**Background**

We are a university biomaterials laboratory. We cast chitosan film that shortens as it dries and lengthens as it takes water back. We need a bench testbed in the form of a tendon-driven robotic hand, with two film strips as its only muscles, to demonstrate the film and compare batches. It will stand in our drying cabinet, and partner laboratories will receive copies.

**Goals**

- Drying opens four fingers; damp air lets them close and grip. Each film works two fingers, and either may be dried alone.
- The closed hand holds a 0.3 kg bar, 10 to 20 mm thick, and drops it as the films dry.
- A thumb completes the hand. It is set by hand and stays where it is put.
- Films can be changed without taking the hand apart.

**Constraints**

- Film: 20 mm wide, 0.13 mm thick, normally 200 mm long between its grips with the hand open, in some batches 250 mm. It arrives damp. A free 200 mm strip shortens by 10 mm; held at full length it pulls 90 N, falling evenly to nothing over those 10 mm.
- The structure must bear both films at full pull, 180 N.
- No motor, electrical supply or controller on the rig.
- Cabinet space: 700 mm long, 220 mm wide, 140 mm high, with the digits in any position.
- Mass: 0.8 kg at most, for carrying in one hand.
- It stands free on a flat shelf, unclamped, also with the bar in its grip.
- Air up to 50 °C when drying, 80% relative humidity when wetting.
- Life: 10,000 openings.
- Volume: three rigs a year, from a small instrument workshop. No dedicated tooling can be paid for, and one fitter assembles each rig with hand tools.

**Design reasoning**

**What a shrinking film leaves us to work with**

The film is strong at the start and weak at the end. I use 7.5 mm of its 10 mm, so the pull falls from 90 N to 90 × 2.5/10 = 22.5 N, just when the fingers are fully open. The mechanism must therefore ask most when shut and little when open. Two fingers share a film, so one cord sees up to 45 N. The stands see 180 N.

**Where 200 mm of film can lie**

A film standing upright would break the 140 mm height limit by itself. I lay both films flat behind the hand, 105 mm above the bench and 30 mm apart, over a 20 × 20 aluminium rail. The top of the rail is 21 mm below them, so air reaches both faces.

A closed box would carry the load too, but it would shade the film and fix its length. On a rail the rear stand slides. The rail is 400 mm long, and the corner bracket behind the rear stand can move back 107 mm before it reaches the rail's end; a 250 mm film needs 50. The light profile weighs 0.45 kg/m, or 180 g.

The front clips sit 7.5 mm apart along the rail, with 2 mm between their hinges, so they pass each other when one film works alone.

**Three joints from 7.5 mm of pull**

A closed fingertip has turned about 200° from open. One cord running over all three joints would have an average arm of 7.5 / 3.5 rad = 2.1 mm, barely outside a 4 mm pivot. Instead the cord turns only the knuckle, through 42°, and links turn the rest. A rod is screwed to the heel of the first segment, 10 mm above the knuckle axis: 0.73 rad × about 10 mm gives the 7.5 mm.

Two crossed four-bars follow. An S-shaped link from the bracket turns the middle segment by a further 78°, and a coupler from the first segment turns the fingertip by 80° more. The first and last segments lie in one plane, the bracket and middle segment in another, with a 3 mm gap between. The links run outside both.

**A spring that is weak when open and firm when shut**

A cord cannot push, and the fingers' own weight will not hold a bar. An extension spring, 2.7 mm outside, lies in the 3 mm gap between a pin on the bracket and one on the middle segment.

- Shut, it pulls 5.6 N. In the last degree of knuckle swing it shortens 0.56 mm, an arm of 32 mm, so it gives 5.6 × 32 = 180 N mm.
- The bar asks less. Its 0.3 kg over four fingers is 0.74 N each, and the last degree lifts the tip 2.8 mm, a lever of 160 mm: 120 N mm.
- Open, the spring lies near its dead centre. I estimate 12 N of film pull for two fingers with friction, against the 22.5 N left.
- To leave the shut position, two fingers ask 2 × 180 / 11.6 = 31 N before friction, of 90 N.

The bracket's pin stands 15 mm ahead of the knuckle, which keeps the working stroke to 5.7 mm. With 0.45 mm music wire the hooks see 154 MPa per newton, or 1290 MPa at 8.4 N, about half the wire's strength.

If an obstacle blocks the fingertip while the film dries, it meets about 45 × 11.6 / 178 = 3 N, where 178 mm is the tip's lever along its own path. I size the finger pieces for 4 N.

**Pivots beside the line of pull**

The rod's ball sits 3.2 mm outside the first segment, so its pull tries to cock the knuckle. A brass hub 5.5 mm long turns there on a steel axle; at 0.05 mm of play it can tilt 0.5°, where the bare 3 mm plate could tilt 1°. The other pivots are brass bushes pressed into one plate, with the other plate turning on their 4 mm journal. A 4 mm pin in an arc slot stops the knuckle at both ends.

**Holding 90 N of damp film**

Clamping by friction would need 90 / (2 × 0.3) = 150 N of squeeze on a slippery strip. Instead each film end is cut to a 13 mm tongue, laid round the lower jaw of a bought bag clip and welded back on the strip over 10 mm with 1% acetic acid. The loop's two legs carry 90 / (2 × 13 × 0.13) = 27 MPa, against 35 MPa in the strip. The cords are hitched round the same jaw, so neither hinge nor latch carries the pull. The cord is rated at 250 N for its 45 N.

**Stopping the rear stand from creeping**

The films pull above the rail and tip the stand forward. A 10 mm spacer, screwed to the rail inside the stand's boss, takes the pull at 88 mm height; the corner bracket takes the reaction about 34 mm lower. That is 180 × 17 / 34 = 90 N on the bracket and 270 N on the spacer, or 3.5 MPa on the plastic. The M5 screw at 2.5 N m clamps with about 2500 N, and friction at 0.15 holds 375 N.

**Palm, bench clearance and thumb**

The knuckles stand 80 mm above the bench, so the curling tips pass 5 mm over it. A second plate, 15 mm under the palm, gives the bar an edge to be held against. A wave washer is meant to hold the thumb through its 12° swing. I allow for a 10 N push on its tip.

**What three a year asks of the shapes**

No mould pays. Palm, brackets and segments are 3 mm aluminium 5052, laser-cut, bent where needed, drilled or reamed, and anodised. Steel plates would weigh nearly three times as much, all ahead of the front feet. The laser leaves a pilot hole or centre mark at each pivot, so drilling needs no jig. Links are 1.5 mm sheet; pins, hubs and bushes are turned.

The stands are printed in PETG, which stays firm at 50 °C. They lie flat on the bed, so bending runs along the layers. The rear one is printed solid. Rail profile, ball links, clips, standoffs and cord are bought, and the film comes ready cast.

**Building and re-stringing**

Pins and bushes are pressed in first, and each finger is built on its bracket and tried for free closing. Guides and inserts go into the front stand, then the rail, palm, fingers, thumb and lower plate. The rear stand slides on last. Damp films are looped into open clips and the cords tied. With the fingers shut, the fitter moves the rear stand back until the slack just goes, and locks it. A film change repeats only these last steps. There are no wires; each finger's cord passes an acetal guide in the front stand.

**Check against the brief**

- Drying opens, damp air closes, films independent: met in geometry; pull when nearly open to be tested. A need of 12 N leaves 10 × (1 − 12/90) − 7.5 = 1.2 mm for stretch of cords and knots, which must be measured.
- 0.3 kg bar: 180 against 120 N mm when fully shut; the moments where each bar stops the fingers are still to be worked out, and holding and dropping to be tested with 10 and 20 mm bars.
- Thumb stays put: not shown; the washer's friction against the thumb's weight is to be calculated, then to be tested.
- Film change with the hand left whole: met.
- Films of 200 and 250 mm: met, with 107 mm of travel.
- 180 N: calculated at the rear anchor only; bending of the front stand and the palm needs its own sums before release; the whole path, with ball links and film welds, to be tested.
- Nothing electrical: met.
- No dedicated tooling: met, as all pieces are cut, turned, printed or bought. One fitter with hand tools: press fits to be tried on the first rig.
- Space: met, about 600 × 190 × 117 mm of 700 × 220 × 140, with fingers open and thumb spread.
- Mass: about 550 g of 800 by estimate; to be weighed.
- Free standing: the bar tips with 0.3 × 80 = 24 kg mm against an estimated 45; to be tested.
- 50 °C and damp: to be tested, for creep of the loaded plastics in the heat and for the plated spring wire in the damp.
- 10,000 openings: to be tested, spring hooks first.

Three weak spots remain. Half-open fingers hold nothing. The spring's closing margin over friction is smallest near the open end, and isn't calculated yet. If either spoils grip or closing, the spring's pins must move. The thumb cannot close on the fingers, because the bench is in its way.

design.py (build123d, millimetres) builds the pieces and their assembly, and ends with product, the parts list, where each made piece names the folder of its shop programs. Its other words: bodies: what moves as one, the first standing still; joins: how the copies of a body hold; joints: a tree, each at 0 in the pose drawn; holds_by: the pair that keeps a setting, or hand, or load; stops: copies that meet at the end of a range; loops: pins that close a linkage; couples: gears, screws, belts and cables; springs: their two ends; cables: drawn only; order: each copy with the way it comes from, and how far; show: about six seconds of the product at work; comes_out: pulls right out; in_place: wound, tied or threaded where it sits; yearly: how many are made in a year; spec: the ratings, loads, sizes and flows of such a product; drives: what moves each axis; tools: tool points with their payload. Part 1 of 2:

FILE: design.py
"""Bench rig in which two chitosan films open four fingers of a linkage hand as they dry, and let them grip as they take water back."""

import math
from types import SimpleNamespace

from build123d import *


# Rail: 20 x 20 T-slot profile of the light series, 0.45 kg a metre, slot 6, core for M5
RAIL, RAIL_L, RAIL_Z, RAIL_CORNER, RAIL_CORE = 20, 400, 74, 1.5, 4.2
SLOT_MOUTH, SLOT_LIP, SLOT_INSIDE, SLOT_DEPTH, SLOT_FLOOR = 6.2, 1.5, 12, 6.1, 5.6
RAIL_THREAD, RAIL_TAP_DEPTH = 5, 14

# Stands
STAND_W, STAND_H, STAND_T, STAND_R = 78, 117, 7, 26
LEG_W, ARCH_H, ARCH_R = 8, 45, 12
BOSS_W, BOSS_H, BOSS_L = 46, 36, 15
SOCKET, SOCKET_CHAMFER, BED_CHAMFER = RAIL + 0.4, 0.8, 0.5
REAR_X, REAR_SLACK, REAR_TRAVEL = 265, 20, 160
CORD_Z, CORD_PITCH, CORD_D, CORD_HOLE = 105, 15, 1, 2
CORD_Y = [CORD_PITCH * (k - 1.5) for k in range(4)]
KNOT_D, KNOT_SEAT, HITCH_D = 3, 1.15, 2.2
KNOT_TAIL = 8
GUIDE_D, GUIDE_L, GUIDE_R = 4.5, 5, 0.8
GUIDE_SEAT, GUIDE_PRESS, GUIDE_BORE, GUIDE_FLARE = 3.5, 0.06, 1.3, 2.3
INSERT_D, INSERT_L, INSERT_DEPTH = 4, 6, 8

# 2028 corner bracket of the 20 series, on which the rear stand leans under the rail
CORNER, CORNER_W, CORNER_T, CORNER_RIB, CORNER_BOLT = 28, 18, 3.5, 2, 13
CORNER_LOCK, CORNER_TAB, CORNER_TAB_PITCH = 19, (2, 5.8, 1.5), 12.4
RAIL_LOW, RAIL_TOP = RAIL_Z - RAIL / 2, RAIL_Z + RAIL / 2
CORNER_BOLT_Z = RAIL_LOW - CORNER_BOLT

# A spacer, screwed down on the rail inside the rear stand's boss, is the dowel that takes the films' pull. Of their 180 N it makes
# 270 N (3.5 MPa on the plastic), and 90 N press the stand against the corner bracket, whose bolt carries none of it.
ANCHOR_D, ANCHOR_BORE, ANCHOR_L, ANCHOR_PLAY, ANCHOR_IN = 10, 5.3, (BOSS_H - RAIL) / 2, 0.1, 6.5

# Films, as long as they are with the hand open. Drying shortens a free film by SHRINKAGE; held back, it pulls in proportion to
# what is left of that, FILM_PULL at most. STROKE takes its two fingers from shut to open.
FILM_L, FILM_W, FILM_T, FILM_Y = 200, 20, 0.13, CORD_PITCH
SHRINKAGE, STROKE, FILM_PULL, FILM_SPEED = 10, 7.5, 90, 0.5
FILM_TONGUE, FILM_NECK, FILM_THROAT, FILM_LAP = 13, 2, 12, 10  # the loop at each end
GRIP_KG = 0.3

# Bag clips, each from the middle of its lower jaw, which is level with film and cords
CLIP_L, CLIP_W, CLIP_JAW, CLIP_HIGH, CLIP_LATCH, CLIP_LOOP, CLIP_EDGE_R = 48, 12, 3.4, 7.5, 11, 2.4, 0.8
CLIP_WINDOW_W, CLIP_WINDOW_TOP = 6, 6.5
CLIP_RIDGE_W, CLIP_RIDGE_H, CLIP_LEG_T, CLIP_CATCH, SNUG = 4, 0.5, 1, 0.7, 0.02
CLIP_X, HINGE_Y = (31, 23.5), 1  # the front clips' hinges lie to each side of the middle, so that they pass each other
REAR_HINGE_Y = (-CLIP_L, HINGE_Y)

# Sheet and fasteners
PLATE, STRIP, BEND_R = 3, 1.5, 3
LEAD_IN, SMALL_LEAD_IN = 0.3, 0.2
M2, M2_5, M3, M4, M5 = 2, 2.5, 3, 4, 5
CLEAR = {M2: 2.2, M2_5: 2.7, M3: 3.4, M4: 4.5, M5: 5.5}
PITCH = {M2: 0.4, M2_5: 0.45, M3: 0.5, M4: 0.7, M5: 0.8}
PAN_HEAD = {M2: (4, 1.6), M2_5: (5, 2.1), M3: (5.6, 2.4)}  # ISO 7045
NUT = {M2_5: (5, 2), M4: (7, 3.2)}  # ISO 4032
CAP_HEAD = {M4: (7, 3), M5: (8.5, 4)}  # ISO 4762
WASHER = {M4: (4.3, 9, 0.8), M5: (5.3, 10, 1)}  # ISO 7089
SUNK_D = 5.6  # ISO 10642 M2.5

# Pivots: a bush is pressed into one plate, and the other turns on its journal under the head of an M2.5 screw
GAP, DISC_D, DISC_T, PIVOT_SCREW_L = 3, 8, 0.8, 10
PIVOT_D, SPIGOT_L, PIVOT_FLANGE, LINK_FLANGE, LINK_LIFT = 4, 2.8, 6, 5.5, 0.8
BUSH_CHAMFER, PRESS, RUN, END_PLAY, LINK_PLAY = 0.1, 0.02, 0.05, 0.3, 0.2
WAVE_BORE, WAVE_D, WAVE_H = 4.3, 8, 0.75  # DIN 137 A4, of 0.5 strip and 1 high when free, as fitted

# Each knuckle turns with a long hub on a steel axle, so that the rod's pull on the side of the heel doesn't cock it
HUB_D, HUB_SEAT_L, HUB_FLANGE, HUB_L = 6, 2.5, 7, 5.5
AXLE_L, AXLE_THREAD_L, AXLE_DRILL_L = PLATE + HUB_L + END_PLAY, 6, 7

# Pin centres, each from the pivot of its own segment; x points to the wrist, y to the back of the digit
PIVOT = Vector(0, 0)
FINGER = SimpleNamespace(
    anchor=Vector(-9, -21), pip=Vector(-44, 7), root=Vector(-44, -2), dip=Vector(-37, -1), lug=Vector(6, 6), tip=Vector(-26, -5),
    rod=Vector(6, 10), stop=Vector(-9, -5), tail=Vector(13, 3), swing=(0, 42))
THUMB = SimpleNamespace(
    anchor=Vector(-11, 25), pip=Vector(-33, -7), tail=Vector(11, -8), dip=Vector(-20, -19), lug=Vector(1, 12), tip=Vector(-3, -16),
    rod=Vector(-9, -8), root=Vector(-29, -16), stop=Vector(7, -9), swing=(-12, 0))
THUMB_HOLE, TIP_HOLE = Vector(-10, -11), 3

# Outlines of the segments: rounds (x, y, r), and radii of the arcs between them, negative where hollow
JOINT_R, EYE_R, LUG_R = 7, 3.5, 4
BRACKET_CHEEK_R, BRACKET_RUMP_R, BRACKET_RUMP_Y, BRACKET_BACK = 5.5, 1.5, -3, -60
BRACKET_CROWN, BRACKET_THROAT = (-3, 7, 3.5), -3  # above and below the horn that carries the spring pin
PROXIMAL_BACK, PROXIMAL_HEAD, PROXIMAL_BELLY = -130, (-44, 8, 7.5), -40
MIDDLE_BACK, MIDDLE_BELLY = -200, 75
DISTAL_BACK, DISTAL_TIP_R, DISTAL_PAD, DISTAL_BASE = -120, 5, 42, (2, 1, 6)
THUMB_BRACKET_CROWN, THUMB_BRACKET_CHIN_R, THUMB_BRACKET_THROAT = (-5, 17, 4), 5, -4
THUMB_HEAD, THUMB_BELLY, THUMB_HEEL = (-31, -5, 8), -90, (7, -10, 6)
THUMB_DIP_R, THUMB_KNEE, THUMB_CROOK = 6, (-16, -19, 6), -25
THUMB_LUG_R, THUMB_NAIL, THUMB_TIP_R, THUMB_PAD, THUMB_BASE = 5, 150, 6, 25, (3, -2, 6)

# Links: width, and the bends (x, y, r) of their centre lines
LINK_W, COUPLER_RISE, COUPLER_R, THUMB_COUPLER_RISE, THUMB_COUPLER_R = 4.8, 7, 26, 3.5, 20
S_LINK_BENDS = [(13, 9, 6), (22, -2, 5)]
THUMB_LINK_BENDS = [(1, -19, 10), (15, -20, 7), (35, 7, 5)]

# Stop pins, which run in arc slots of the brackets
PIN_D, STOP_D, STOP_PIN_L, PIN_RIM, PIN_HEAD_T, SLOT_PLAY = 3, 4, 8.8, 0.5, 0.6, 0.4

# A cord can only open its finger. A spring between the plates shuts it, from a pin on the bracket to one on the middle segment.
# Open, it lies near its dead centre; shut, it holds the load. The bracket's pin stands well ahead of the knuckle, for a short stroke.
SPRING_FIXED, SPRING_MOVING = Vector(-15, 5), Vector(-20, -7)
PIN_STEM, PIN_STEM_L, PIN_GROOVE, PIN_GROOVE_W = 2, 2.6, 1.2, 0.6
# Music wire EN 10270-1 DH
SPRING_D, SPRING_WIRE, SPRING_COILS, SPRING_TENSION = 2.7, 0.45, 75, 2.2  # the last is the initial tension in N
SPRING_HOOK = SPRING_D - 2 * SPRING_WIRE  # inside length of an ordinary German hook, which keeps the coils clear of the pin's stem
SPRING_END = SPRING_HOOK - PIN_GROOVE / 2
SPRING_FREE = (SPRING_COILS + 1) * SPRING_WIRE  # free and fitted length are those of the coils, without the hooks
SPRING_L = (FINGER.pip + SPRING_MOVING - SPRING_FIXED).length - 2 * SPRING_END

# Levels across a digit, from the outer face of its proximal segment
LINK_BUSH_L = LINK_LIFT + STRIP + LINK_PLAY
Z_OUTER, Z_INNER = -PLATE, -2 * PLATE - GAP
Z_LINK = Z_INNER - LINK_LIFT - STRIP
Z_SPRING = Z_OUTER - GAP / 2

# Reamed holes of each plate: centre, diameter, and the face (its z) that has the lead-in
BRACKET_BORES = [(PIVOT, PIVOT_D, 0), (FINGER.anchor, PIVOT_D, 0), (SPRING_FIXED, PIN_D, 0)]
PROXIMAL_BORES = [(PIVOT, HUB_D, 0), (FINGER.pip, PIVOT_D, 0), (FINGER.root, PIVOT_D, PLATE), (FINGER.stop, STOP_D, PLATE)]
MIDDLE_BORES, THUMB_MIDDLE_BORES = [[(PIVOT, PIVOT_D, PLATE), (digit.dip, PIVOT_D, PLATE), (digit.tail, PIVOT_D, 0)]
                                    for digit in (FINGER, THUMB)]
MIDDLE_BORES.append((SPRING_MOVING, PIN_D, 0))
DISTAL_BORES, THUMB_DISTAL_BORES = [[(PIVOT, PIVOT_D, 0), (digit.lug, PIVOT_D, PLATE)] for digit in (FINGER, THUMB)]
THUMB_BRACKET_BORES = [(PIVOT, PIVOT_D, PLATE), (THUMB.anchor, PIVOT_D, 0)]
THUMB_PROXIMAL_BORES = [(PIVOT, PIVOT_D, 0), (THUMB.pip, PIVOT_D, 0), (THUMB.root, PIVOT_D, PLATE), (THUMB.stop, STOP_D, PLATE)]

# Pull rods: M2 ball links on a threaded rod
ROD_L, ROD_END_L, ROD_NECK, ROD_SHANK, ROD_EYE, ROD_EYE_W = 34, 16, 4, 3.8, 7, 2.6
BALL_D, BALL_W, BALL_BORE, BALL_NECK, BALL_LIFT, STUD_L = 4.8, 3.6, 2.1, 3, 3.2, 14

# Hand: knuckle x and y, fan and flexion of each finger
FINGERS = {"index": (-70, -33, -8, 0.5), "middle": (-81, -10, 5, 4), "ring": (-77, 13, 12, 1.5), "little": (-66, 33, 19, 1)}
KNUCKLE_Z, THUMB_AT = 80, (-23, -35, 50)  # the fingertips pass 5 above the bench, and the thumb's tip hangs 2 above it

# Palm and lower plate
PALM_Z, WRIST_W, WRIST_TOP, WRIST_R, WRIST_SCREW_PITCH, WRIST_SCREW_Z = 63, 50, 84, 4, 34, 78
PALM_TOP, WRIST_SCREW_Y = PALM_Z + PLATE, (-WRIST_SCREW_PITCH / 2, WRIST_SCREW_PITCH / 2)
PALM_CORNERS = [(-14, WRIST_W / 2, 8), (-36, 46, 10), (-56, 51, 3), (-63, 31, 1.5), (-70, 31, 2), (-73, 11, 1), (-76, 11, 1.5),
                (-77, -12, 2), (-68, -14, 2), (-65, -39, 5), (-42, -40, 5), (-37, -34, 3), (-17, -34, 3), (-12, -WRIST_W / 2, 5)]
SERVO_WINDOW, SERVO_WINDOWS = (20, 11, 1.5), [(-35, -14, 8), (-35, 25, -12)]
LOWER_GAP, LOWER_SIDE_R = 15, 30
LOWER_Z = PALM_Z - LOWER_GAP - PLATE
LOWER_REAR, LOWER_FRONT = [(-41, -15, 9), (-39, 21, 9)], [(-66, 9, 6), (-66, -7, 6)]
LOWER_SLOT, LOWER_SLOTS = (20, 10), [(-47, -10), (-46, 20)]
STANDOFFS = [(-64, -6), (-57, 12.5), (-36, 3)]
POST_AF, POST_L, KNUCKLE_POST_L, POST_AT = 4.5, 30, 25, (-19, 17)
POST_STUD, POST_THREAD_L = 6, 8

# Feet of the brackets
FOOT, FOOT_HOLES, THUMB_FOOT, THUMB_FOOT_HOLES = (10, 26), (14, 22), (2, 18), (5.5, 13)
FOOT_L, FOOT_R, FOOT_HOLE_IN, RELIEF_R, RELIEF_RISE = 13, 2, 9.3, 1, 0.5
FOOT_Y, THUMB_FOOT_Y = PALM_TOP - KNUCKLE_Z, PALM_Z - THUMB_AT[2]

X, Y, Z = Vector(1, 0, 0), Vector(0, 1, 0), Vector(0, 0, 1)
UP, DOWN = (Align.CENTER, Align.CENTER, Align.MIN), (Align.CENTER, Align.CENTER, Align.MAX)
FLIP = Rot(180, 0, 0)


def turned(point, angle):
    return Vector(point).rotate(Axis.Z, angle)


def heading(way):
    return math.degrees(math.atan2(way.Y, way.X))


def point(place, *at):
    return (place * Pos(Vector(*at))).position


def link_length(digit):
    return (digit.pip + digit.tail - digit.anchor).length


def coupler_length(digit):
    return (digit.pip + digit.dip + digit.lug - digit.root).length


def frame_of(name):
    x, y, fan, _ = FINGERS[name]
    return Plane((x, y, KNUCKLE_Z), turned(X, -fan), turned(-Y, -fan)).location


THUMB_FRAME = Plane(THUMB_AT, Y, X).location
FOOT_SCREWS = {name: [point(frame_of(name), x, FOOT_Y, Z_INNER + PLATE - FOOT_HOLE_IN) for x in FOOT_HOLES] for name in FINGERS}
THUMB_SCREWS = [point(THUMB_FRAME, x, THUMB_FOOT_Y, Z_INNER + FOOT_HOLE_IN) for x in THUMB_FOOT_HOLES]
PALM_SUNK_HOLES = [(at.X, at.Y) for pair in FOOT_SCREWS.values() for at in pair]
PALM_HOLES = [*STANDOFFS, POST_AT, *[(at.X, at.Y) for at in THUMB_SCREWS]]


# Sketches


def round_at(centre, r):
    return (centre.X, centre.Y, r)


def span(first, second, bow):
    """The outward normals at both ends of a line, or an arc of radius bow, that touches two rounds."""
    (a, ra), (b, rb) = [(Vector(x, y), r) for x, y, r in (first, second)]
    way, apart = (b - a).normalized(), (b - a).length
    if not bow:
        return [turned(way, -math.degrees(math.acos((ra - rb) / apart)))] * 2
    cosine = ((bow - rb) ** 2 - (bow - ra) ** 2 - apart ** 2) / (2 * (bow - ra) * apart)
    out = turned(way, -math.degrees(math.acos(cosine)))
    return [out, (b - a + out * (bow - ra)) / (bow - rb)]


def tangent_outline(*items):
    """Runs anticlockwise past rounds (x, y, r), straight from one to the next, or in an arc where a radius stands between them."""
    rounds = [(item, 0 if isinstance(after, tuple) else after) for item, after in zip(items, items[1:] + items[:1])
              if isinstance(item, tuple)]
    spans = []
    for (first, bow), (second, _) in zip(rounds, rounds[1:] + rounds[:1]):
        leave, meet = span(first, second, bow)
        spans.append((Vector(first[:2]) + leave * first[2], Vector(second[:2]) + meet * second[2], bow, turned(meet, 90), second[2]))
    with BuildSketch() as outline:
        with BuildLine():
            for (start, end, bow, tangent, radius), (onward, *_) in zip(spans, spans[1:] + spans[:1]):
                if bow:
                    RadiusArc(start, end, -bow)
                else:
                    Line(start, end)
                if radius:
                    TangentArc(end, onward, tangent=tangent)
        make_face()
    return outline.sketch


def pin_slot(at, d, swing):
    """The arc in which a pin runs through its digit's swing."""
    spare = math.degrees(SLOT_PLAY / 2 / at.length)
    start, end = swing[0] + spare, swing[1] - spare
    with BuildSketch() as slot:
        SlotArc(Edge.make_three_point_arc(*[turned(at, a) for a in (start, (start + end) / 2, end)]), d + SLOT_PLAY)
    return slot.sketch


def reamed_holes(bores, lead_in=LEAD_IN):
    """Cuts reamed holes through the plate that is being built."""
    for at, d, side in bores:
        with Locations(Pos(at + Z * side) if side else Pos(at) * FLIP):
            CounterSinkHole(d / 2, d / 2 + lead_in, PLATE, counter_sink_angle=90)


def bend_section(leg):
    """A right-angle bend and its leg along +x. The outside corner is the origin, and the sheet comes down the y axis."""
    outer = BEND_R + PLATE
    with BuildSketch() as section:
        with Locations((outer, outer)):
            Circle(outer)
            Circle(BEND_R, mode=Mode.SUBTRACT)
        Rectangle(outer, outer, align=Align.MIN, mode=Mode.INTERSECT)
        with Locations((outer, 0)):
            Rectangle(leg - outer, PLATE, align=Align.MIN)
    return section.sketch


# Rail and stands


def rail_corners():
    """The corners of the rail's section, a quarter at a time from one slot's floor to the next."""
    face, lip, floor = RAIL / 2, RAIL / 2 - SLOT_LIP, RAIL / 2 - SLOT_DEPTH
    flank = [(floor, SLOT_FLOOR / 2), (floor + (SLOT_INSIDE - SLOT_FLOOR) / 2, SLOT_INSIDE / 2), (lip, SLOT_INSIDE / 2),
             (lip, SLOT_MOUTH / 2), (face, SLOT_MOUTH / 2)]
    quarter = [*flank, (face, face), *[(y, x) for x, y in reversed(flank)]]
    return [turned(corner, angle) for angle in range(0, 360, 90) for corner in quarter]


def make_rail():
    with BuildPart() as rail:
        with BuildSketch(Plane.YZ) as section:
            Polygon(*rail_corners(), align=None)
            fillet(section.vertices().sort_by_distance((0, 0, 0))[-4:], RAIL_CORNER)
            Circle(RAIL_CORE / 2, mode=Mode.SUBTRACT)
        extrude(amount=RAIL_L)
        with Locations(Plane.ZY):
            Hole(RAIL_THREAD / 2, RAIL_TAP_DEPTH)
    return rail.part


def stand(socket_floor):
    """Plate, boss and rail socket, as both stands have them."""
    foot, shoulder, arch = (STAND_W - LEG_W) / 2, STAND_W / 2 - STAND_R, STAND_W / 2 - LEG_W - ARCH_R
    outline = tangent_outline((foot, LEG_W / 2, LEG_W / 2), (shoulder, STAND_H - STAND_R, STAND_R),
                              (-shoulder, STAND_H - STAND_R, STAND_R), (-foot, LEG_W / 2, LEG_W / 2),
                              (-arch, ARCH_H - ARCH_R, -ARCH_R), (arch, ARCH_H - ARCH_R, -ARCH_R))
    with BuildPart() as body:
        extrude(outline, STAND_T, dir=Z)
        chamfer(body.faces().sort_by(Axis.Z)[-1].edges(), BED_CHAMFER)
        with BuildSketch(Plane.XY.offset(STAND_T)), Locations((0, RAIL_Z)):
            SlotOverall(BOSS_W, BOSS_H)
        extrude(amount=BOSS_L)
        with Locations((0, RAIL_Z, socket_floor)):
            Box(SOCKET, SOCKET, STAND_T + BOSS_L, align=UP, mode=Mode.SUBTRACT)  # for the 20 x 20 profile
        chamfer(body.faces().sort_by(Axis.Z)[-1].edges(), SOCKET_CHAMFER)
        chamfer(body.faces().sort_by(Axis.Z)[0].edges(), BED_CHAMFER)
    return body.part


def make_front_stand():
    with BuildPart() as front:
        add(stand(STAND_T))
        with Locations(*[Pos(y, CORD_Z) * FLIP for y in CORD_Y]):
            CounterSinkHole(GUIDE_SEAT / 2, GUIDE_SEAT / 2 + LEAD_IN, counter_sink_angle=90)
        with Locations((0, RAIL_Z)):
            Hole(CLEAR[RAIL_THREAD] / 2)
        with Locations(*[(y, WRIST_SCREW_Z) for y in WRIST_SCREW_Y]):
            Hole(INSERT_D / 2, INSERT_DEPTH)  # for M3 heat-set inserts
    return front.part


def make_rear_stand():
    with BuildPart() as rear:
        add(stand(0))
        with Locations(*[(y, CORD_Z) for y in CORD_Y]):
            Hole(CORD_HOLE / 2)
        with Locations((0, CORNER_BOLT_Z)):
            Hole(CLEAR[M4] / 2)
        with Locations(Pos(0, RAIL_TOP + ANCHOR_L, STAND_T + ANCHOR_IN) * Rot(X=-90)):
            CounterSinkHole((ANCHOR_D + ANCHOR_PLAY) / 2, (ANCHOR_D + ANCHOR_PLAY) / 2 + LEAD_IN, ANCHOR_L, counter_sink_angle=90)
    return rear.part


def make_cord_guide():
    with BuildPart() as guide:
        Cylinder(GUIDE_D / 2, GUIDE_L, align=DOWN)
        Cylinder((GUIDE_SEAT + GUIDE_PRESS) / 2, STAND_T, align=UP)  # knurled
        chamfer(guide.edges().filter_by(GeomType.CIRCLE).sort_by(Axis.Z)[-1], LEAD_IN)
        fillet(guide.edges().filter_by(GeomType.CIRCLE).sort_by(Axis.Z)[0], GUIDE_R)
        with Locations(Pos(Z=-GUIDE_L) * FLIP):
            CounterSinkHole(GUIDE_BORE / 2, GUIDE_FLARE / 2, counter_sink_angle=90)  # keeps the cord off a square edge
    return guide.part


def film_loop(skin):
    """The side view of a film's end: round a clip's lower jaw at the origin, and together again along +x."""
    x, z, r = CLIP_W / 2 - CLIP_EDGE_R, CLIP_JAW / 2 - CLIP_EDGE_R, CLIP_EDGE_R + SNUG + skin
    return tangent_outline((x, z, r), (-x, z, r), (-x, -z, r), (x, -z, r), (CLIP_W / 2 + FILM_THROAT, 0, skin))


def make_film():
    """A strip whose ends are cut to tongues. Each is laid round a clip's lower jaw, between the two cords, and welded back on the strip
    with 1% acetic acid. The two legs of that loop have more section than the strip, and it holds without friction."""
    half, neck, throat = (FILM_L + CLIP_W) / 2, CLIP_W / 2 + FILM_NECK, CLIP_W / 2 + FILM_THROAT
    edge = [(-CLIP_W, FILM_TONGUE / 2), (neck, FILM_TONGUE / 2), (throat, FILM_W / 2), (half, FILM_W / 2)]
    with BuildPart() as film:
        with BuildSketch(Plane.XZ.shift_origin((-half, 0, 0))):
            add(film_loop(FILM_T))
            with Locations((throat - FILM_NECK, 0)):
                Rectangle(FILM_NECK + FILM_LAP, 2 * FILM_T, align=(Align.MIN, Align.CENTER))
                Rectangle(half - throat + FILM_NECK, FILM_T, align=(Align.MIN, Align.CENTER))
            add(film_loop(0), mode=Mode.SUBTRACT)
        extrude(amount=FILM_W / 2, both=True)
        with BuildSketch(Plane((-half, 0, 0))):
            Polygon(*[(x, -y) for x, y in edge], *reversed(edge), align=None)
        extrude(amount=CLIP_JAW, both=True, mode=Mode.INTERSECT)
        mirror(about=Plane.YZ)
    return film.part


# Palm


def make_palm():
    wrist, side = -BEND_R - PLATE, WRIST_W / 2
    with BuildPart() as palm:
        with BuildSketch():
            with BuildLine():
                FilletPolyline((wrist, side), *[(x, y) for x, y, _ in PALM_CORNERS], (wrist, -side), radius=[r for *_, r in PALM_CORNERS])
                Line((wrist, -side), (wrist, side))
            make_face()
            for x, y, angle in SERVO_WINDOWS:
                with Locations((x, y)):
                    RectangleRounded(*SERVO_WINDOW, rotation=angle, mode=Mode.SUBTRACT)
        extrude(amount=PLATE)
        extrude(Plane((0, -side, 0), Z, -Y) * bend_section(WRIST_TOP - PALM_Z), WRIST_W, dir=Y)
        fillet(palm.edges().filter_by(Axis.X).group_by(Axis.Z)[-1], WRIST_R)
        with Locations(*[Pos(at) * FLIP for at in PALM_SUNK_HOLES]):
            CounterSinkHole(CLEAR[M2_5] / 2, SUNK_D / 2, counter_sink_angle=90)
        with Locations(*PALM_HOLES):
            Hole(CLEAR[M2_5] / 2)
        with Locations(Plane.YZ):
            with Locations((0, RAIL_Z - PALM_Z)):
                Hole(CLEAR[RAIL_THREAD] / 2, PLATE)
            with Locations(*[(y, WRIST_SCREW_Z - PALM_Z) for y in WRIST_SCREW_Y]):
                Hole(CLEAR[M3] / 2, PLATE)
    return palm.part


def make_lower_plate():
    outline = tangent_outline(*LOWER_REAR, LOWER_SIDE_R, *LOWER_FRONT, LOWER_SIDE_R)
    with BuildPart() as plate:
        extrude(outline, PLATE, dir=Z)
        with BuildSketch(), Locations(*LOWER_SLOTS):
            SlotOverall(*LOWER_SLOT)
        extrude(amount=PLATE, mode=Mode.SUBTRACT)
        with Locations(*[Pos(at) * FLIP for at in STANDOFFS]):
            CounterSinkHole(CLEAR[M2_5] / 2, SUNK_D / 2, counter_sink_angle=90)
    return plate.part


# Fingers


def make_knuckle_bracket():
    bend = FOOT_Y + BEND_R + PLATE
    relief = (FOOT[0] - RELIEF_R, bend + RELIEF_RISE, -RELIEF_R)
    rump = (FOOT[1] - BRACKET_RUMP_R, BRACKET_RUMP_Y, BRACKET_RUMP_R)
    outline = tangent_outline(BRACKET_CROWN, round_at(SPRING_FIXED, EYE_R), BRACKET_THROAT, round_at(FINGER.stop, BRACKET_CHEEK_R),
                              round_at(FINGER.anchor, LUG_R), relief, (FOOT[0], bend, 0), (FOOT[1], bend, 0), rump, BRACKET_BACK)
    with BuildPart() as bracket:
        extrude(outline, PLATE, dir=Z)
        extrude(Plane((FOOT[0], FOOT_Y, PLATE), -Z, X) * bend_section(FOOT_L), FOOT[1] - FOOT[0], dir=X)
        fillet(bracket.edges().filter_by(Axis.Y).group_by(Axis.Z)[0], FOOT_R)
        extrude(pin_slot(FINGER.stop, STOP_D, FINGER.swing), PLATE, dir=Z, mode=Mode.SUBTRACT)
        reamed_holes(BRACKET_BORES)
        with Locations(*[Pos(x, FOOT_Y, PLATE - FOOT_HOLE_IN) * Rot(X=90) for x in FOOT_HOLES]):
            Hole(CLEAR[M2_5] / 2, PLATE)
    return bracket.part


def make_proximal():
    """The rod's ball is screwed to its heel, above the knuckle, so that a pull lifts the finger."""
    outline = tangent_outline(round_at(FINGER.rod, LUG_R), PROXIMAL_BACK, PROXIMAL_HEAD, round_at(FINGER.root, LUG_R), PROXIMAL_BELLY,
                              round_at(FINGER.stop, LUG_R), round_at(PIVOT, JOINT_R))
    with BuildPart() as proximal:
        extrude(outline, PLATE, dir=Z)
        reamed_holes(PROXIMAL_BORES)
        with Locations(FINGER.rod):
            Hole(M2 / 2)
    return proximal.part


def make_middle():
    outline = tangent_outline(round_at(PIVOT, JOINT_R), MIDDLE_BACK, round_at(FINGER.dip, JOINT_R), MIDDLE_BELLY, round_at(PIVOT, JOINT_R),
                              round_at(FINGER.tail, LUG_R))
    with BuildPart() as middle:
        extrude(outline, PLATE, dir=Z)
        reamed_holes(MIDDLE_BORES)
    return middle.part


def make_distal():
    outline = tangent_outline(round_at(FINGER.lug, LUG_R), DISTAL_BACK, round_at(FINGER.tip, DISTAL_TIP_R), DISTAL_PAD, DISTAL_BASE)
    with BuildPart() as distal:
        extrude(outline, PLATE, dir=Z)
        reamed_holes(DISTAL_BORES)
        with Locations(FINGER.tip):
            Hole(TIP_HOLE / 2)
    return distal.part


def link_bores(length, bush_side):
    return [(X * x, PIVOT_D, bush_side) for x in (0, length)]


def link(length, bends, bush_side):
    """A strip that runs from an eye at the origin round its bends to an eye on the x axis."""
    with BuildPart() as strip:
        with BuildSketch():
            with BuildLine():
                FilletPolyline((0, 0), *[(x, y) for x, y, _ in bends], (length, 0), radius=[r for *_, r in bends])
                offset(amount=LINK_W / 2)
            make_face()
            with Locations((0, 0), (length, 0)):
                Circle(EYE_R)
        extrude(amount=STRIP, dir=Z)
        reamed_holes(link_bores(length, bush_side), SMALL_LEAD_IN)
    return strip.part


def make_coupler():
    length = coupler_length(FINGER)
    return link(length, [(length / 2, -COUPLER_RISE, COUPLER_R)], bush_side=0)


def make_s_link():
    return link(link_length(FINGER), S_LINK_BENDS, bush_side=STRIP)


# Thumb


def make_thumb_bracket():
    bend = THUMB_FOOT_Y - BEND_R - PLATE
    relief, heel = (THUMB_FOOT[0] - RELIEF_R, bend - RELIEF_RISE, -RELIEF_R), (THUMB_FOOT[1] - PLATE, bend - PLATE, PLATE)
    first, last = [round_at(turned(THUMB.stop, end), THUMB_BRACKET_CHIN_R) for end in THUMB.swing]
    chin = (first, THUMB.stop.length + THUMB_BRACKET_CHIN_R + SLOT_PLAY, last)
    outline = tangent_outline((THUMB_FOOT[1], bend, 0), (THUMB_FOOT[0], bend, 0), relief, THUMB_BRACKET_CROWN,
                              round_at(THUMB.anchor, LUG_R), round_at(PIVOT, JOINT_R), THUMB_BRACKET_THROAT, *chin, heel)
    with BuildPart() as bracket:
        extrude(outline, PLATE, dir=Z)
        extrude(Plane((THUMB_FOOT[0], THUMB_FOOT_Y, 0), Z, X) * bend_section(FOOT_L), THUMB_FOOT[1] - THUMB_FOOT[0], dir=X)
        fillet(bracket.edges().filter_by(Axis.Y).group_by(Axis.Z)[-1], FOOT_R)
        extrude(pin_slot(THUMB.stop, STOP_D, THUMB.swing), PLATE, dir=Z, mode=Mode.SUBTRACT)
        reamed_holes(THUMB_BRACKET_BORES)
        with Locations(*[Pos(x, THUMB_FOOT_Y, FOOT_HOLE_IN) * Rot(X=90) for x in THUMB_FOOT_HOLES]):
            Hole(M2_5 / 2, PLATE)
    return bracket.part


def make_thumb_proximal():
    outline = tangent_outline(round_at(PIVOT, JOINT_R), THUMB_HEAD, round_at(THUMB.root, LUG_R), THUMB_BELLY, THUMB_HEEL)
    with BuildPart() as proximal:
        extrude(outline, PLATE, dir=Z)
        reamed_holes(THUMB_PROXIMAL_BORES)
        with Locations(THUMB.rod):
            Hole(M2 / 2)
    return proximal.part


def make_thumb_middle():
    outline = tangent_outline(round_at(PIVOT, JOINT_R), round_at(THUMB.dip, THUMB_DIP_R), THUMB_KNEE, THUMB_CROOK,
                              round_at(THUMB.tail, LUG_R))
    with BuildPart() as middle:
        extrude(outline, PLATE, dir=Z)
        reamed_holes(THUMB_MIDDLE_BORES)
        with Locations(THUMB_HOLE):
            Hole(TIP_HOLE / 2)
    return middle.part


def make_thumb_distal():
    outline = tangent_outline(round_at(THUMB.lug, THUMB_LUG_R), THUMB_NAIL, round_at(THUMB.tip, THUMB_TIP_R), THUMB_PAD, THUMB_BASE)
    with BuildPart() as distal:
        extrude(outline, PLATE, dir=Z)
        reamed_holes(THUMB_DISTAL_BORES)
        with Locations(THUMB.tip):
            Hole(TIP_HOLE / 2)
    return distal.part


def make_thumb_coupler():
    length = coupler_length(THUMB)
    return link(length, [(length / 2, -THUMB_COUPLER_RISE, THUMB_COUPLER_R)], bush_side=0)


def make_thumb_link():
    return link(link_length(THUMB), THUMB_LINK_BENDS, bush_side=STRIP)


# Bushes, pins and springs. Each is pressed toward +z up to its shoulder at the origin, and holds by a knurled seat.
# A bush is its flange's diameter and length, and its journal's length.

PIVOT_BUSH = (PIVOT_FLANGE, GAP, PLATE + END_PLAY)
FRICTION_BUSH = (WAVE_D, GAP - WAVE_H, PLATE + WAVE_H)
LINK_BUSH = (LINK_FLANGE, LINK_LIFT, STRIP + LINK_PLAY)


def bush(flange_d, flange_l, journal_l):
    with BuildPart() as sleeve:
        Cylinder((PIVOT_D + PRESS) / 2, SPIGOT_L, align=UP)
        Cylinder(flange_d / 2, flange_l, align=DOWN)
        Cylinder((PIVOT_D - RUN) / 2, flange_l + journal_l, align=DOWN)
        chamfer(sleeve.edges().filter_by(GeomType.CIRCLE).sort_by(Axis.Z)[-1], LEAD_IN)
        chamfer(sleeve.edges().filter_by(GeomType.CIRCLE).sort_by(Axis.Z)[0], BUSH_CHAMFER)
        Hole(M2_5 / 2)
    return sleeve.part


def make_pivot_bush():
    return bush(*PIVOT_BUSH)


def make_friction_bush():
    return bush(*FRICTION_BUSH)


def make_link_bush():
    return bush(*LINK_BUSH)


def make_hub():
    with BuildPart() as hub:
        Cylinder((HUB_D + PRESS) / 2, HUB_SEAT_L, align=UP)
        Cylinder(HUB_FLANGE / 2, HUB_L - HUB_SEAT_L, align=DOWN)
        chamfer(hub.edges().filter_by(GeomType.CIRCLE).sort_by(Axis.Z)[-1], SMALL_LEAD_IN)
        with Locations(Pos(Z=HUB_SEAT_L), Pos(Z=HUB_SEAT_L - HUB_L) * FLIP):
            CounterSinkHole(PIVOT_D / 2, PIVOT_D / 2 + BUSH_CHAMFER, counter_sink_angle=90)
    return hub.part


def headed_pin(d, length):
    """A pin whose shank, if it is longer than the plate is thick, slips through the reamed hole ahead of the seat."""
    with BuildPart() as pin:
        Cylinder(d / 2 + PIN_RIM, PIN_HEAD_T, align=DOWN)
        Cylinder((d + PRESS) / 2, min(length, PLATE), align=UP)
        Cylinder((d - RUN) / 2, length, align=UP)
        chamfer(pin.edges().filter_by(GeomType.CIRCLE).sort_by(Axis.Z)[-1], LEAD_IN)
    return pin.part


def make_stop_pin():
    return headed_pin(STOP_D, STOP_PIN_L)


def make_axle():
    with BuildPart() as axle:
        add(headed_pin(PIVOT_D, AXLE_L))
        with Locations((0, 0, AXLE_L)):
            Hole(M2_5 / 2, AXLE_THREAD_L)
            Hole((M2_5 - PITCH[M2_5]) / 2, AXLE_DRILL_L)
    return axle.part


def make_spring_pin():
    with BuildPart() as pin:
        add(headed_pin(PIN_D, SPIGOT_L))
        Cylinder(PIN_STEM / 2, PLATE + PIN_STEM_L, align=UP)
        chamfer(pin.edges().filter_by(GeomType.CIRCLE).sort_by(Axis.Z)[-1], SMALL_LEAD_IN)
        with BuildSketch(Plane.XZ), Locations((PIN_GROOVE / 2, PLATE + GAP / 2)):
            Rectangle(PIN_D, PIN_GROOVE_W, align=(Align.MIN, Align.CENTER))  # takes the spring's hook
        revolve(axis=Axis.Z, mode=Mode.SUBTRACT)
    return pin.part


def make_return_spring():
    with BuildPart() as spring:
        Cylinder(SPRING_D / 2, SPRING_L, align=UP)
        Hole(SPRING_D / 2 - SPRING_WIRE)
    return spring.part


# Bought parts


def make_pan_screw(d, length):
    head_d, head_h = PAN_HEAD[d]
    with BuildPart() as screw:
        Cylinder(head_d / 2, head_h, align=UP)
        fillet(screw.edges().sort_by(Axis.Z)[-1], head_h / 2)
        Cylinder(d / 2, length, align=DOWN)
        with Locations((0, 0, head_h)):
            for angle in (0, 90):
                Box(d, d / 4, head_h / 2, rotation=(0, 0, angle), align=DOWN, mode=Mode.SUBTRACT)
    return screw.part


def make_washer_screw(d, length):
    """A pan head screw with its wide washer captive; the washer's face is the origin."""
    with BuildPart() as screw:
        with Locations((0, 0, DISC_T)):
            add(make_pan_screw(d, length))
        Cylinder(DISC_D / 2, DISC_T, align=UP)
    return screw.part


def make_sunk_screw(length):
    key, socket = 1.5, 1.1
    with BuildPart() as screw:
        Cone(M2_5 / 2, SUNK_D / 2, (SUNK_D - M2_5) / 2, align=DOWN)
        Cylinder(M2_5 / 2, length, align=DOWN)
        with BuildSketch():
            RegularPolygon(key / 2, 6, major_radius=False)
        extrude(amount=-socket, mode=Mode.SUBTRACT)
    return screw.part


def make_cap_screw(d, length):
    head_d, key = CAP_HEAD[d]
    with BuildPart() as screw:
        Cylinder(head_d / 2, d, align=UP)
        chamfer(screw.edges().sort_by(Axis.Z)[-1], d / 12)
        Cylinder(d / 2, length, align=DOWN)
        with BuildSketch(Plane.XY.offset(d)):
            RegularPolygon(key / 2, 6, major_radius=False)
        extrude(amount=-d / 2, mode=Mode.SUBTRACT)
    return screw.part


def make_nut(d):
    flats, height = NUT[d]
    with BuildPart() as nut:
        with BuildSketch():
            RegularPolygon(flats / 2, 6, major_radius=False)
            Circle(d / 2, mode=Mode.SUBTRACT)
        extrude(amount=height)
    return nut.part


def make_insert():
    with BuildPart() as insert:
        Cylinder(INSERT_D / 2, INSERT_L, align=DOWN)
        Hole(M3 / 2)
    return insert.part


def make_washer(bore, d, thickness):
    with BuildPart() as washer:
        Cylinder(d / 2, thickness, align=UP)
        Hole(bore / 2)
    return washer.part


def make_standoff(length, stud=0):
    with BuildPart() as standoff:
        with BuildSketch():
            RegularPolygon(POST_AF / 2, 6, major_radius=False)
        extrude(amount=length)
        with Locations((0, 0, length)):
            Hole(M2_5 / 2, POST_THREAD_L if stud else length)
        if stud:
            Cylinder(M2_5 / 2, stud, align=DOWN)
    return standoff.part


def make_ball():
    with BuildPart() as ball:
        Sphere(BALL_D / 2)
        Box(BALL_D, BALL_D, BALL_W, mode=Mode.INTERSECT)
        Cylinder(BALL_NECK / 2, BALL_LIFT, align=DOWN)
        Hole(BALL_BORE / 2)
    return ball.part


def make_rod_end():
    with BuildPart() as end:
        Cylinder(ROD_EYE / 2, ROD_EYE_W)
        fillet(end.edges().filter_by(GeomType.CIRCLE), 0.6)
        with Locations(Plane.YZ.offset(BALL_D / 2)):
            Cone(ROD_EYE_W / 2 - 0.1, ROD_SHANK / 2, ROD_NECK, align=UP)
        with Locations(Plane.YZ.offset(ROD_END_L)):
            Cylinder(ROD_SHANK / 2, ROD_END_L - BALL_D / 2 - ROD_NECK, align=DOWN)
            Hole(M2 / 2, STUD_L / 2)
        Sphere((BALL_D + RUN) / 2, mode=Mode.SUBTRACT)
    return end.part


def make_stud():
    with BuildPart() as stud:
        Cylinder(M2 / 2, STUD_L, align=DOWN)
    return stud.part


def make_corner_bracket():
    with BuildPart() as corner:
        with BuildSketch(Plane.XZ):
            Polygon((0, 0), (0, -CORNER), (CORNER_T, -CORNER), (CORNER, -CORNER_T), (CORNER, 0), align=None)
        extrude(amount=CORNER_W / 2, both=True)
        with Locations((CORNER_T, 0, -CORNER_T)):
            Box(CORNER, CORNER_W - 2 * CORNER_RIB, CORNER, align=(Align.MIN, Align.CENTER, Align.MAX), mode=Mode.SUBTRACT)
        with Locations((CORNER_LOCK, 0)):
            Hole(CLEAR[M5] / 2, CORNER_T)
            with GridLocations(CORNER_TAB_PITCH, 0, 2, 1):
                Box(*CORNER_TAB, align=UP)
        with Locations(Plane.YZ), Locations((0, -CORNER_BOLT)):
            Hole(CLEAR[M4] / 2, CORNER_T)
    return corner.part


def make_slot_nut():
    flank, length = [(2.9, -1), (2.9, 0), (5, 0), (5, 1.6), (3.2, 3.4)], 10  # for slot 6
    with BuildPart() as nut:
        with BuildSketch(Plane.YZ):
            Polygon(*flank, *[(-y, z) for y, z in reversed(flank)], align=None)
        extrude(amount=length / 2, both=True)
        Hole(M5 / 2)
    return nut.part


def make_clip():
    """A stock one-piece bag clip, latched: hinge at the origin, plain jaws along y, and a ridge under the upper one.

    Film and cords all loop round the lower jaw, so neither hinge nor latch carries the pull; the ridge shuts on the cords and keeps them
    in place. The upper jaw's nose snaps into the latch's window, which strains its legs by 2.5%.
    """
    slit, strap, lean, ramp = 0.5, 0.6, 1, 2
    leg = CLIP_L - CLIP_LEG_T
    end, floor = leg - slit, CLIP_JAW / 2
    ridge = floor + CORD_D + 2 * SNUG
    roof = ridge + CLIP_RIDGE_H
    middle = (floor + roof) / 2
    lower_jaw = [(CLIP_LOOP, middle - CLIP_LOOP), (2 * CLIP_LOOP, -floor), (CLIP_L, -floor)]
    latch = [(CLIP_L, CLIP_HIGH + lean), (CLIP_L + lean, CLIP_LATCH), (leg + slit, CLIP_LATCH), (leg, CLIP_HIGH), (leg, 0), (end, 0)]
    upper_jaw = [(end, CLIP_HIGH), (2 * CLIP_LOOP, CLIP_HIGH), (CLIP_LOOP, middle + CLIP_LOOP)]
    nose = [(end, roof), (leg + CLIP_CATCH, roof + ramp), (leg + CLIP_CATCH, CLIP_WINDOW_TOP), (end, CLIP_WINDOW_TOP)]
    with BuildPart() as clip:
        with BuildSketch(Plane.YZ):
            Polygon(*lower_jaw, *latch, *upper_jaw, align=None)
            with Locations((CLIP_LOOP, middle)):
                Circle(CLIP_LOOP)
                Circle(CLIP_LOOP - strap, mode=Mode.SUBTRACT)
                Rectangle(end - CLIP_LOOP, roof - floor, align=(Align.MIN, Align.CENTER), mode=Mode.SUBTRACT)
        extrude(amount=CLIP_W / 2, both=True)
        with BuildSketch(Plane.XZ.offset(-end)):  # rounds the jaws' long edges
            for low, high in ((-floor, floor), (roof, CLIP_HIGH)):
                with Locations((0, (low + high) / 2)):
                    Rectangle(CLIP_W, high - low)
                    RectangleRounded(CLIP_W, high - low, CLIP_EDGE_R, mode=Mode.SUBTRACT)
        extrude(amount=end - CLIP_LOOP - CLIP_LOOP / 2, mode=Mode.SUBTRACT)
        with Locations((0, end, ridge)):
            Box(CLIP_RIDGE_W, end - 2 * CLIP_LOOP, CLIP_RIDGE_H, align=(Align.CENTER, Align.MAX, Align.MIN))
        with Locations((0, leg, 0)):
            Box(CLIP_WINDOW_W, CLIP_LEG_T, CLIP_WINDOW_TOP, align=(Align.CENTER, Align.MIN, Align.MIN), mode=Mode.SUBTRACT)
        with BuildSketch(Plane.YZ):
            Polygon(*nose, align=None)
        extrude(amount=(CLIP_WINDOW_W - slit) / 2, both=True)
    return clip.part


def make_tie(length, stopper):
    """A cord along x, hitched round a clip's lower jaw at the origin, with a stopper knot if it ends behind a stand."""
    wrap = CORD_D / 2 + SNUG
    hitch = (CLIP_W + HITCH_D) / 2 + SMALL_LEAD_IN
    with BuildPart() as tie:
        with BuildSketch(Plane.XZ, mode=Mode.PRIVATE) as eye:
            RectangleRounded(CLIP_W + 2 * wrap, CLIP_JAW + 2 * wrap, CLIP_EDGE_R + wrap)
        with BuildSketch(Plane.XY), Locations((-CLIP_W / 2 - wrap, 0)):
            Circle(CORD_D / 2)
        sweep(path=eye.sketch.wire())
        with Locations((hitch, 0, 0)):
            Sphere(HITCH_D / 2, rotation=(90, 0, 0))
        with Locations(Plane.YZ.offset(hitch)):
            Cylinder(CORD_D / 2, length - hitch, align=UP)
        if stopper:
            with Locations((length + KNOT_SEAT, 0, 0)):
                Sphere(KNOT_D / 2)
    return tie.part


# Linkage


def four_bar(pivot, arm, fixed, length, drawn):
    """How far an arm has turned when a link joins it to a fixed pin; drawn is that pin from the pivot as the pieces are drawn."""
    reach = fixed - pivot
    corner = math.degrees(math.acos((arm.length ** 2 + reach.length ** 2 - length ** 2) / (2 * arm.length * reach.length)))
    return heading(reach) + math.copysign(corner, drawn.cross(arm).Z) - heading(arm)


def posed(frame, digit, flexion):
    """The places of a digit's pieces, each at its own pivot on the outer face of the proximal segment."""
    pip, root = turned(digit.pip, flexion), turned(digit.root, flexion)
    middle = four_bar(pip, digit.tail, digit.anchor, link_length(digit), digit.anchor - digit.pip)
    dip, tail = pip + turned(digit.dip, middle), pip + turned(digit.tail, middle)
    distal = four_bar(dip, digit.lug, root, coupler_length(digit), digit.root - digit.pip - digit.dip)
    lug = dip + turned(digit.lug, distal)
    pins = {"proximal": (PIVOT, flexion), "middle": (pip, middle), "distal": (dip, distal),
            "link": (digit.anchor, heading(tail - digit.anchor)), "coupler": (root, heading(lug - root))}
    return SimpleNamespace(frame=frame, axis=point(frame, Z) - frame.position, tail=frame * Pos(tail), lug=frame * Pos(lug),
                           **{name: frame * Pos(at) * Rot(Z=angle) for name, (at, angle) in pins.items()})


def finger(name, guide_y, flexion):
    """A finger with its spring, and its rod aimed at the cord guide."""
    pose = posed(frame_of(name), FINGER, flexion)
    pose.ball = pose.proximal * Pos(FINGER.rod + Z * BALL_LIFT)
    pose.guide = Vector(-GUIDE_L, guide_y, CORD_Z)
    aim = (pose.guide - pose.ball.position).normalized()
    pose.rod = Plane(pose.ball.position, aim, aim.cross(pose.axis.cross(aim))).location
    pose.posts = [pose.frame * Pos(SPRING_FIXED), pose.middle * Pos(SPRING_MOVING)]
    fixed, moving = [point(post, Z * Z_SPRING) for post in pose.posts]
    way = (moving - fixed).normalized()
    pose.hooks = [fixed + way * PIN_GROOVE / 2, moving - way * PIN_GROOVE / 2]
    pose.spring = Plane(fixed + way * SPRING_END, pose.axis, way).location
    return pose


def outward(place, z):
    return place * Pos(Z=z)


def inward(place, z):
    return place * Pos(Z=z) * FLIP


def along_x(x, y, z, way=1):
    """A place whose z axis lies along the rail and whose y axis points up."""
    return Plane((x, y, z), Y * way, X * way).location

fingers = [finger(name, y, FINGERS[name][3]) for name, y in zip(FINGERS, CORD_Y)]
thumb = posed(THUMB_FRAME, THUMB, 0)
thumb.ball = inward(THUMB_FRAME * Pos(THUMB.rod), Z_OUTER - BALL_LIFT)
thumb.rod = thumb.ball * Rot(Z=90)
digits = [*fingers, thumb]
finger_joints = [place for d in digits for place in (d.middle, d.distal)]
link_pins = [place for d in digits for place in (d.coupler, d.lug, inward(d.link, Z_INNER), inward(d.tail, Z_INNER))]

REAR_BACK = REAR_X + STAND_T
ANCHOR_X = REAR_X - ANCHOR_IN
REAR_CLIP_X = [x + FILM_L + CLIP_W for x in CLIP_X]
FILM_SIDES = (-FILM_Y, FILM_Y)
FILM_ENDS = [(x, y, CORD_Z) for *ends, y in zip(CLIP_X, REAR_CLIP_X, FILM_SIDES) for x in ends]
POST_SCREW = FOOT_SCREWS["middle"][1]

if __name__ == "__main__":
    clip, film, guide, insert = make_clip(), make_film(), make_cord_guide(), make_insert()
    bracket, proximal, middle, distal = make_knuckle_bracket(), make_proximal(), make_middle(), make_distal()
    coupler, s_link = make_coupler(), make_s_link()
    pivot_bush, link_bush, hub, axle = make_pivot_bush(), make_link_bush(), make_hub(), make_axle()
    stop_pin, spring_pin, spring = make_stop_pin(), make_spring_pin(), make_return_spring()
    pivot_screw, link_screw, ball_screw = make_washer_screw(M2_5, PIVOT_SCREW_L), make_pan_screw(M2_5, 5), make_pan_screw(M2, 8)
    plate_screw, wrist_screw, sunk_screw = make_pan_screw(M2_5, 6), make_pan_screw(M3, 8), make_sunk_screw(10)
    foot_nut, slot_nut = make_nut(M2_5), make_slot_nut()
    ball, rod_end, stud = make_ball(), make_rod_end(), make_stud()
    standoff, post = make_standoff(LOWER_GAP), make_standoff(POST_L, POST_STUD)
    short_tie, long_tie = [make_tie(REAR_BACK - x, stopper=True) for x in REAR_CLIP_X]
    long_cord, short_cord = [make_tie(x + GUIDE_L - STROKE, stopper=False) for x in CLIP_X]
    assembly = Compound(children=[
        Pos(STAND_T, 0, RAIL_Z) * make_rail(),  # Rail-1
        along_x(0, 0, 0) * make_front_stand(),  # Front stand-1
        *[along_x(0, y, CORD_Z) * guide for y in CORD_Y],  # Cord guide
        along_x(REAR_BACK, 0, 0, -1) * make_rear_stand(),  # Rear stand-1
        Pos(REAR_BACK, 0, RAIL_LOW) * make_corner_bracket(),  # Corner bracket-1
        along_x(REAR_X, 0, CORNER_BOLT_Z, -1) * make_washer(*WASHER[M4]),  # Corner washer-1
        along_x(REAR_X - WASHER[M4][2], 0, CORNER_BOLT_Z, -1) * make_cap_screw(M4, 16),  # Corner screw-1
        along_x(REAR_BACK + CORNER_T, 0, CORNER_BOLT_Z) * make_nut(M4),  # Corner nut-1
        Pos(REAR_BACK + CORNER_LOCK, 0, RAIL_LOW + SLOT_LIP) * slot_nut,  # Slot nut-1
        inward(Pos(REAR_BACK + CORNER_LOCK, 0), RAIL_LOW - CORNER_T) * make_washer(*WASHER[M5]),  # Lock washer-1
        inward(Pos(REAR_BACK + CORNER_LOCK, 0), RAIL_LOW - CORNER_T - WASHER[M5][2]) * make_cap_screw(M5, 10),  # Lock screw-1
        Pos(ANCHOR_X, 0, RAIL_TOP) * make_washer(ANCHOR_BORE, ANCHOR_D, ANCHOR_L),  # Anchor spacer-1
        Pos(ANCHOR_X, 0, RAIL_TOP + ANCHOR_L) * make_cap_screw(M5, 12),  # Anchor screw-1
        inward(Pos(ANCHOR_X, 0), RAIL_TOP - SLOT_LIP) * slot_nut,  # Slot nut-2
        *[Pos(x + (FILM_L + CLIP_W) / 2, y, CORD_Z) * film for x, y in zip(CLIP_X, FILM_SIDES)],  # Film
        Pos(CLIP_X[0], -HINGE_Y, CORD_Z) * Rot(Z=180) * clip,  # Pink clip-1
        Pos(CLIP_X[1], HINGE_Y, CORD_Z) * clip,  # Blue clip-1
        *[Pos(x, y, CORD_Z) * clip for x, y in zip(REAR_CLIP_X, REAR_HINGE_Y)],  # Blue clip
        *[Pos(REAR_CLIP_X[0], y, CORD_Z) * short_tie for y in CORD_Y[:2]],  # Short tie
        *[Pos(REAR_CLIP_X[1], y, CORD_Z) * long_tie for y in CORD_Y[2:]],  # Long tie
        *[Pos(CLIP_X[0], y, CORD_Z) * Rot(Z=180) * long_cord for y in CORD_Y[:2]],  # Long cord
        *[Pos(CLIP_X[1], y, CORD_Z) * Rot(Z=180) * short_cord for y in CORD_Y[2:]],  # Short cord
        Pos(0, 0, PALM_Z) * make_palm(),  # Palm-1
        along_x(-PLATE, 0, RAIL_Z, -1) * make_cap_screw(RAIL_THREAD, 20),  # Rail screw-1
        *[along_x(-PLATE, y, WRIST_SCREW_Z, -1) * wrist_screw for y in WRIST_SCREW_Y],  # Wrist screw
        *[along_x(0, y, WRIST_SCREW_Z, -1) * insert for y in WRIST_SCREW_Y],  # Insert
        Pos(0, 0, LOWER_Z) * make_lower_plate(),  # Lower plate-1
        *[Pos(x, y, LOWER_Z + PLATE) * standoff for x, y in STANDOFFS],  # Standoff
        *[Pos(x, y, PALM_TOP) * plate_screw for x, y in STANDOFFS],  # Plate screw
        Pos(THUMB_SCREWS[0] + Z * PLATE) * plate_screw,  # Plate screw-4
        Pos(POST_SCREW + Z * (PLATE + KNUCKLE_POST_L)) * plate_screw,  # Plate screw-5
        Pos(THUMB_SCREWS[1] + Z * (PLATE + POST_L)) * plate_screw,  # Plate screw-6
        Pos(*POST_AT, PALM_TOP + POST_L) * plate_screw,  # Plate screw-7
        Pos(THUMB_SCREWS[1] + Z * PLATE) * post,  # Post-1
        Pos(*POST_AT, PALM_TOP) * post,  # Post-2
        Pos(POST_SCREW + Z * PLATE) * make_standoff(KNUCKLE_POST_L),  # Knuckle post-1
        *[inward(Pos(at), PALM_Z) * sunk_screw for at in PALM_SUNK_HOLES],  # Sunk screw
        *[inward(Pos(at), LOWER_Z) * sunk_screw for at in STANDOFFS],  # Sunk screw
        *[outward(Pos(at), PLATE) * foot_nut for pair in FOOT_SCREWS.values() for at in pair if at is not POST_SCREW],  # Foot nut
        inward(Pos(POST_AT), PALM_Z) * foot_nut,  # Foot nut-8
        *[outward(f.frame, Z_INNER) * bracket for f in fingers],  # Knuckle bracket
        *[outward(f.proximal, Z_OUTER) * proximal for f in fingers],  # Proximal
        *[outward(f.middle, Z_INNER) * middle for f in fingers],  # Middle
        *[outward(f.distal, Z_OUTER) * distal for f in fingers],  # Distal
        *[outward(f.coupler, LINK_LIFT) * coupler for f in fingers],  # Coupler
        *[outward(f.link, Z_LINK) * s_link for f in fingers],  # S-link
        *[inward(f.proximal * Pos(FINGER.stop), 0) * stop_pin for f in fingers],  # Stop pin
        *[f.spring * spring for f in fingers],  # Return spring
        outward(thumb.frame, Z_INNER) * make_thumb_bracket(),  # Thumb bracket-1
        outward(thumb.proximal, Z_OUTER) * make_thumb_proximal(),  # Thumb proximal-1
        outward(thumb.middle, Z_INNER) * make_thumb_middle(),  # Thumb middle-1
        outward(thumb.distal, Z_OUTER) * make_thumb_distal(),  # Thumb distal-1
        outward(thumb.coupler, LINK_LIFT) * make_thumb_coupler(),  # Thumb coupler-1
        outward(thumb.link, Z_LINK) * make_thumb_link(),  # Thumb link-1
        inward(thumb.proximal * Pos(THUMB.stop), 0) * stop_pin,  # Stop pin-5
        inward(thumb.frame, Z_INNER + PLATE) * make_friction_bush(),  # Friction bush-1
        outward(thumb.frame, Z_OUTER - WAVE_H) * make_washer(WAVE_BORE, WAVE_D, WAVE_H),  # Wave washer-1
        *[outward(f.frame, Z_INNER) * axle for f in fingers],  # Axle
        *[outward(f.proximal, Z_OUTER) * hub for f in fingers],  # Hub
        *[outward(place, Z_INNER) * spring_pin for f in fingers for place in f.posts],  # Spring pin
        *[outward(place, Z_OUTER) * pivot_bush for place in finger_joints],  # Pivot bush
        *[inward(place, Z_INNER - END_PLAY) * pivot_screw for place in finger_joints],  # Pivot screw
        thumb.frame * pivot_screw,  # Pivot screw-11
        *[inward(place, 0) * link_bush for place in link_pins],  # Link bush
        *[outward(place, LINK_BUSH_L) * link_screw for place in link_pins],  # Link screw
        *[outward(f.frame, Z_INNER + AXLE_L) * link_screw for f in fingers],  # Link screw
        *[outward(d.ball, BALL_W / 2) * ball_screw for d in digits],  # Ball screw
        *[place * ball for d in digits for place in (d.ball, d.rod * Pos(ROD_L, 0))],  # Ball
        *[place * rod_end for d in digits for place in (d.rod, d.rod * Pos(ROD_L, 0) * Rot(Z=180))],  # Rod end
        *[d.rod * Pos((ROD_L + STUD_L) / 2, 0) * Rot(Y=90) * stud for d in digits],  # Stud
    ])


# Product


def made(names, material, finish, **more):
    return {name: {"folder": name.lower().replace(" ", "_").replace("-", "_"), "material": material, "finish": finish, **more}
            for name in names}


def bought(what, material, finish, grams, **more):
    return {"bought": what, "material": material, "finish": finish, "grams": grams, **more}


def thread(male, d, start, end):
    return [{"male": male, "d": d, "pitch": PITCH[d], "from": start, "to": end}]


def copies(piece, *numbers):
    return [f"{piece}-{n}" for n in numbers]


def kit(k):
    """The copies of digit k, from index to thumb; a pivot is its bush or axle, and its screw."""
    n = k + 1
    if digits[k] is thumb:
        own = {part: f"Thumb {part}-1" for part in ("bracket", "proximal", "middle", "distal", "coupler", "link")}
        own.update(knuckle=["Friction bush-1", "Pivot screw-11"])
    else:
        own = {part: f"{part.capitalize()}-{n}" for part in ("proximal", "middle", "distal", "coupler", "hub")}
        own.update(bracket=f"Knuckle bracket-{n}", link=f"S-link-{n}", spring=f"Return spring-{n}",
                   posts=copies("Spring pin", 2 * n - 1, 2 * n), knuckle=[f"Axle-{n}", f"Link screw-{len(link_pins) + n}"])
    for j, pivot in enumerate(("pip", "dip"), 2 * k + 1):
        own[pivot] = [f"Pivot bush-{j}", f"Pivot screw-{j}"]
    for j, pivot in enumerate(("root", "lug", "anchor", "tail"), 4 * k + 1):
        own[pivot] = [f"Link bush-{j}", f"Link screw-{j}"]
    return SimpleNamespace(**own, stop=f"Stop pin-{n}", balls=copies("Ball", 2 * n - 1, 2 * n), ends=copies("Rod end", 2 * n - 1, 2 * n),
                           stud=f"Stud-{n}", ball_screw=f"Ball screw-{n}")


def put(way, *names, travel=20):
    """One step for each of names, in turn, all from the same side; a list among them is put at once."""
    return [{"put": name if isinstance(name, list) else [name], "from": way, "travel": travel} for name in names]


def pressed(group, plate, out, outer, inner):
    """Joins and builds a plate with what is pressed into its outer and its inner face."""
    joins.extend([copy, plate, "press"] for copy in outer + inner)
    order.append({"group": group, "steps": [{"put": [plate]}, *put(out, *outer), *put(-out, *inner)]})


def hinge(name, on, moves, place, axis, **more):
    return {"name": name, "type": "hinge", "on": on, "moves": moves, "at": place.position, "axis": axis, **more}


bodies, joints, loops, couples, stops, springs, cords, joins, order = {"frame": ["Rail-1"]}, [], [], [], [], [], [], [], []
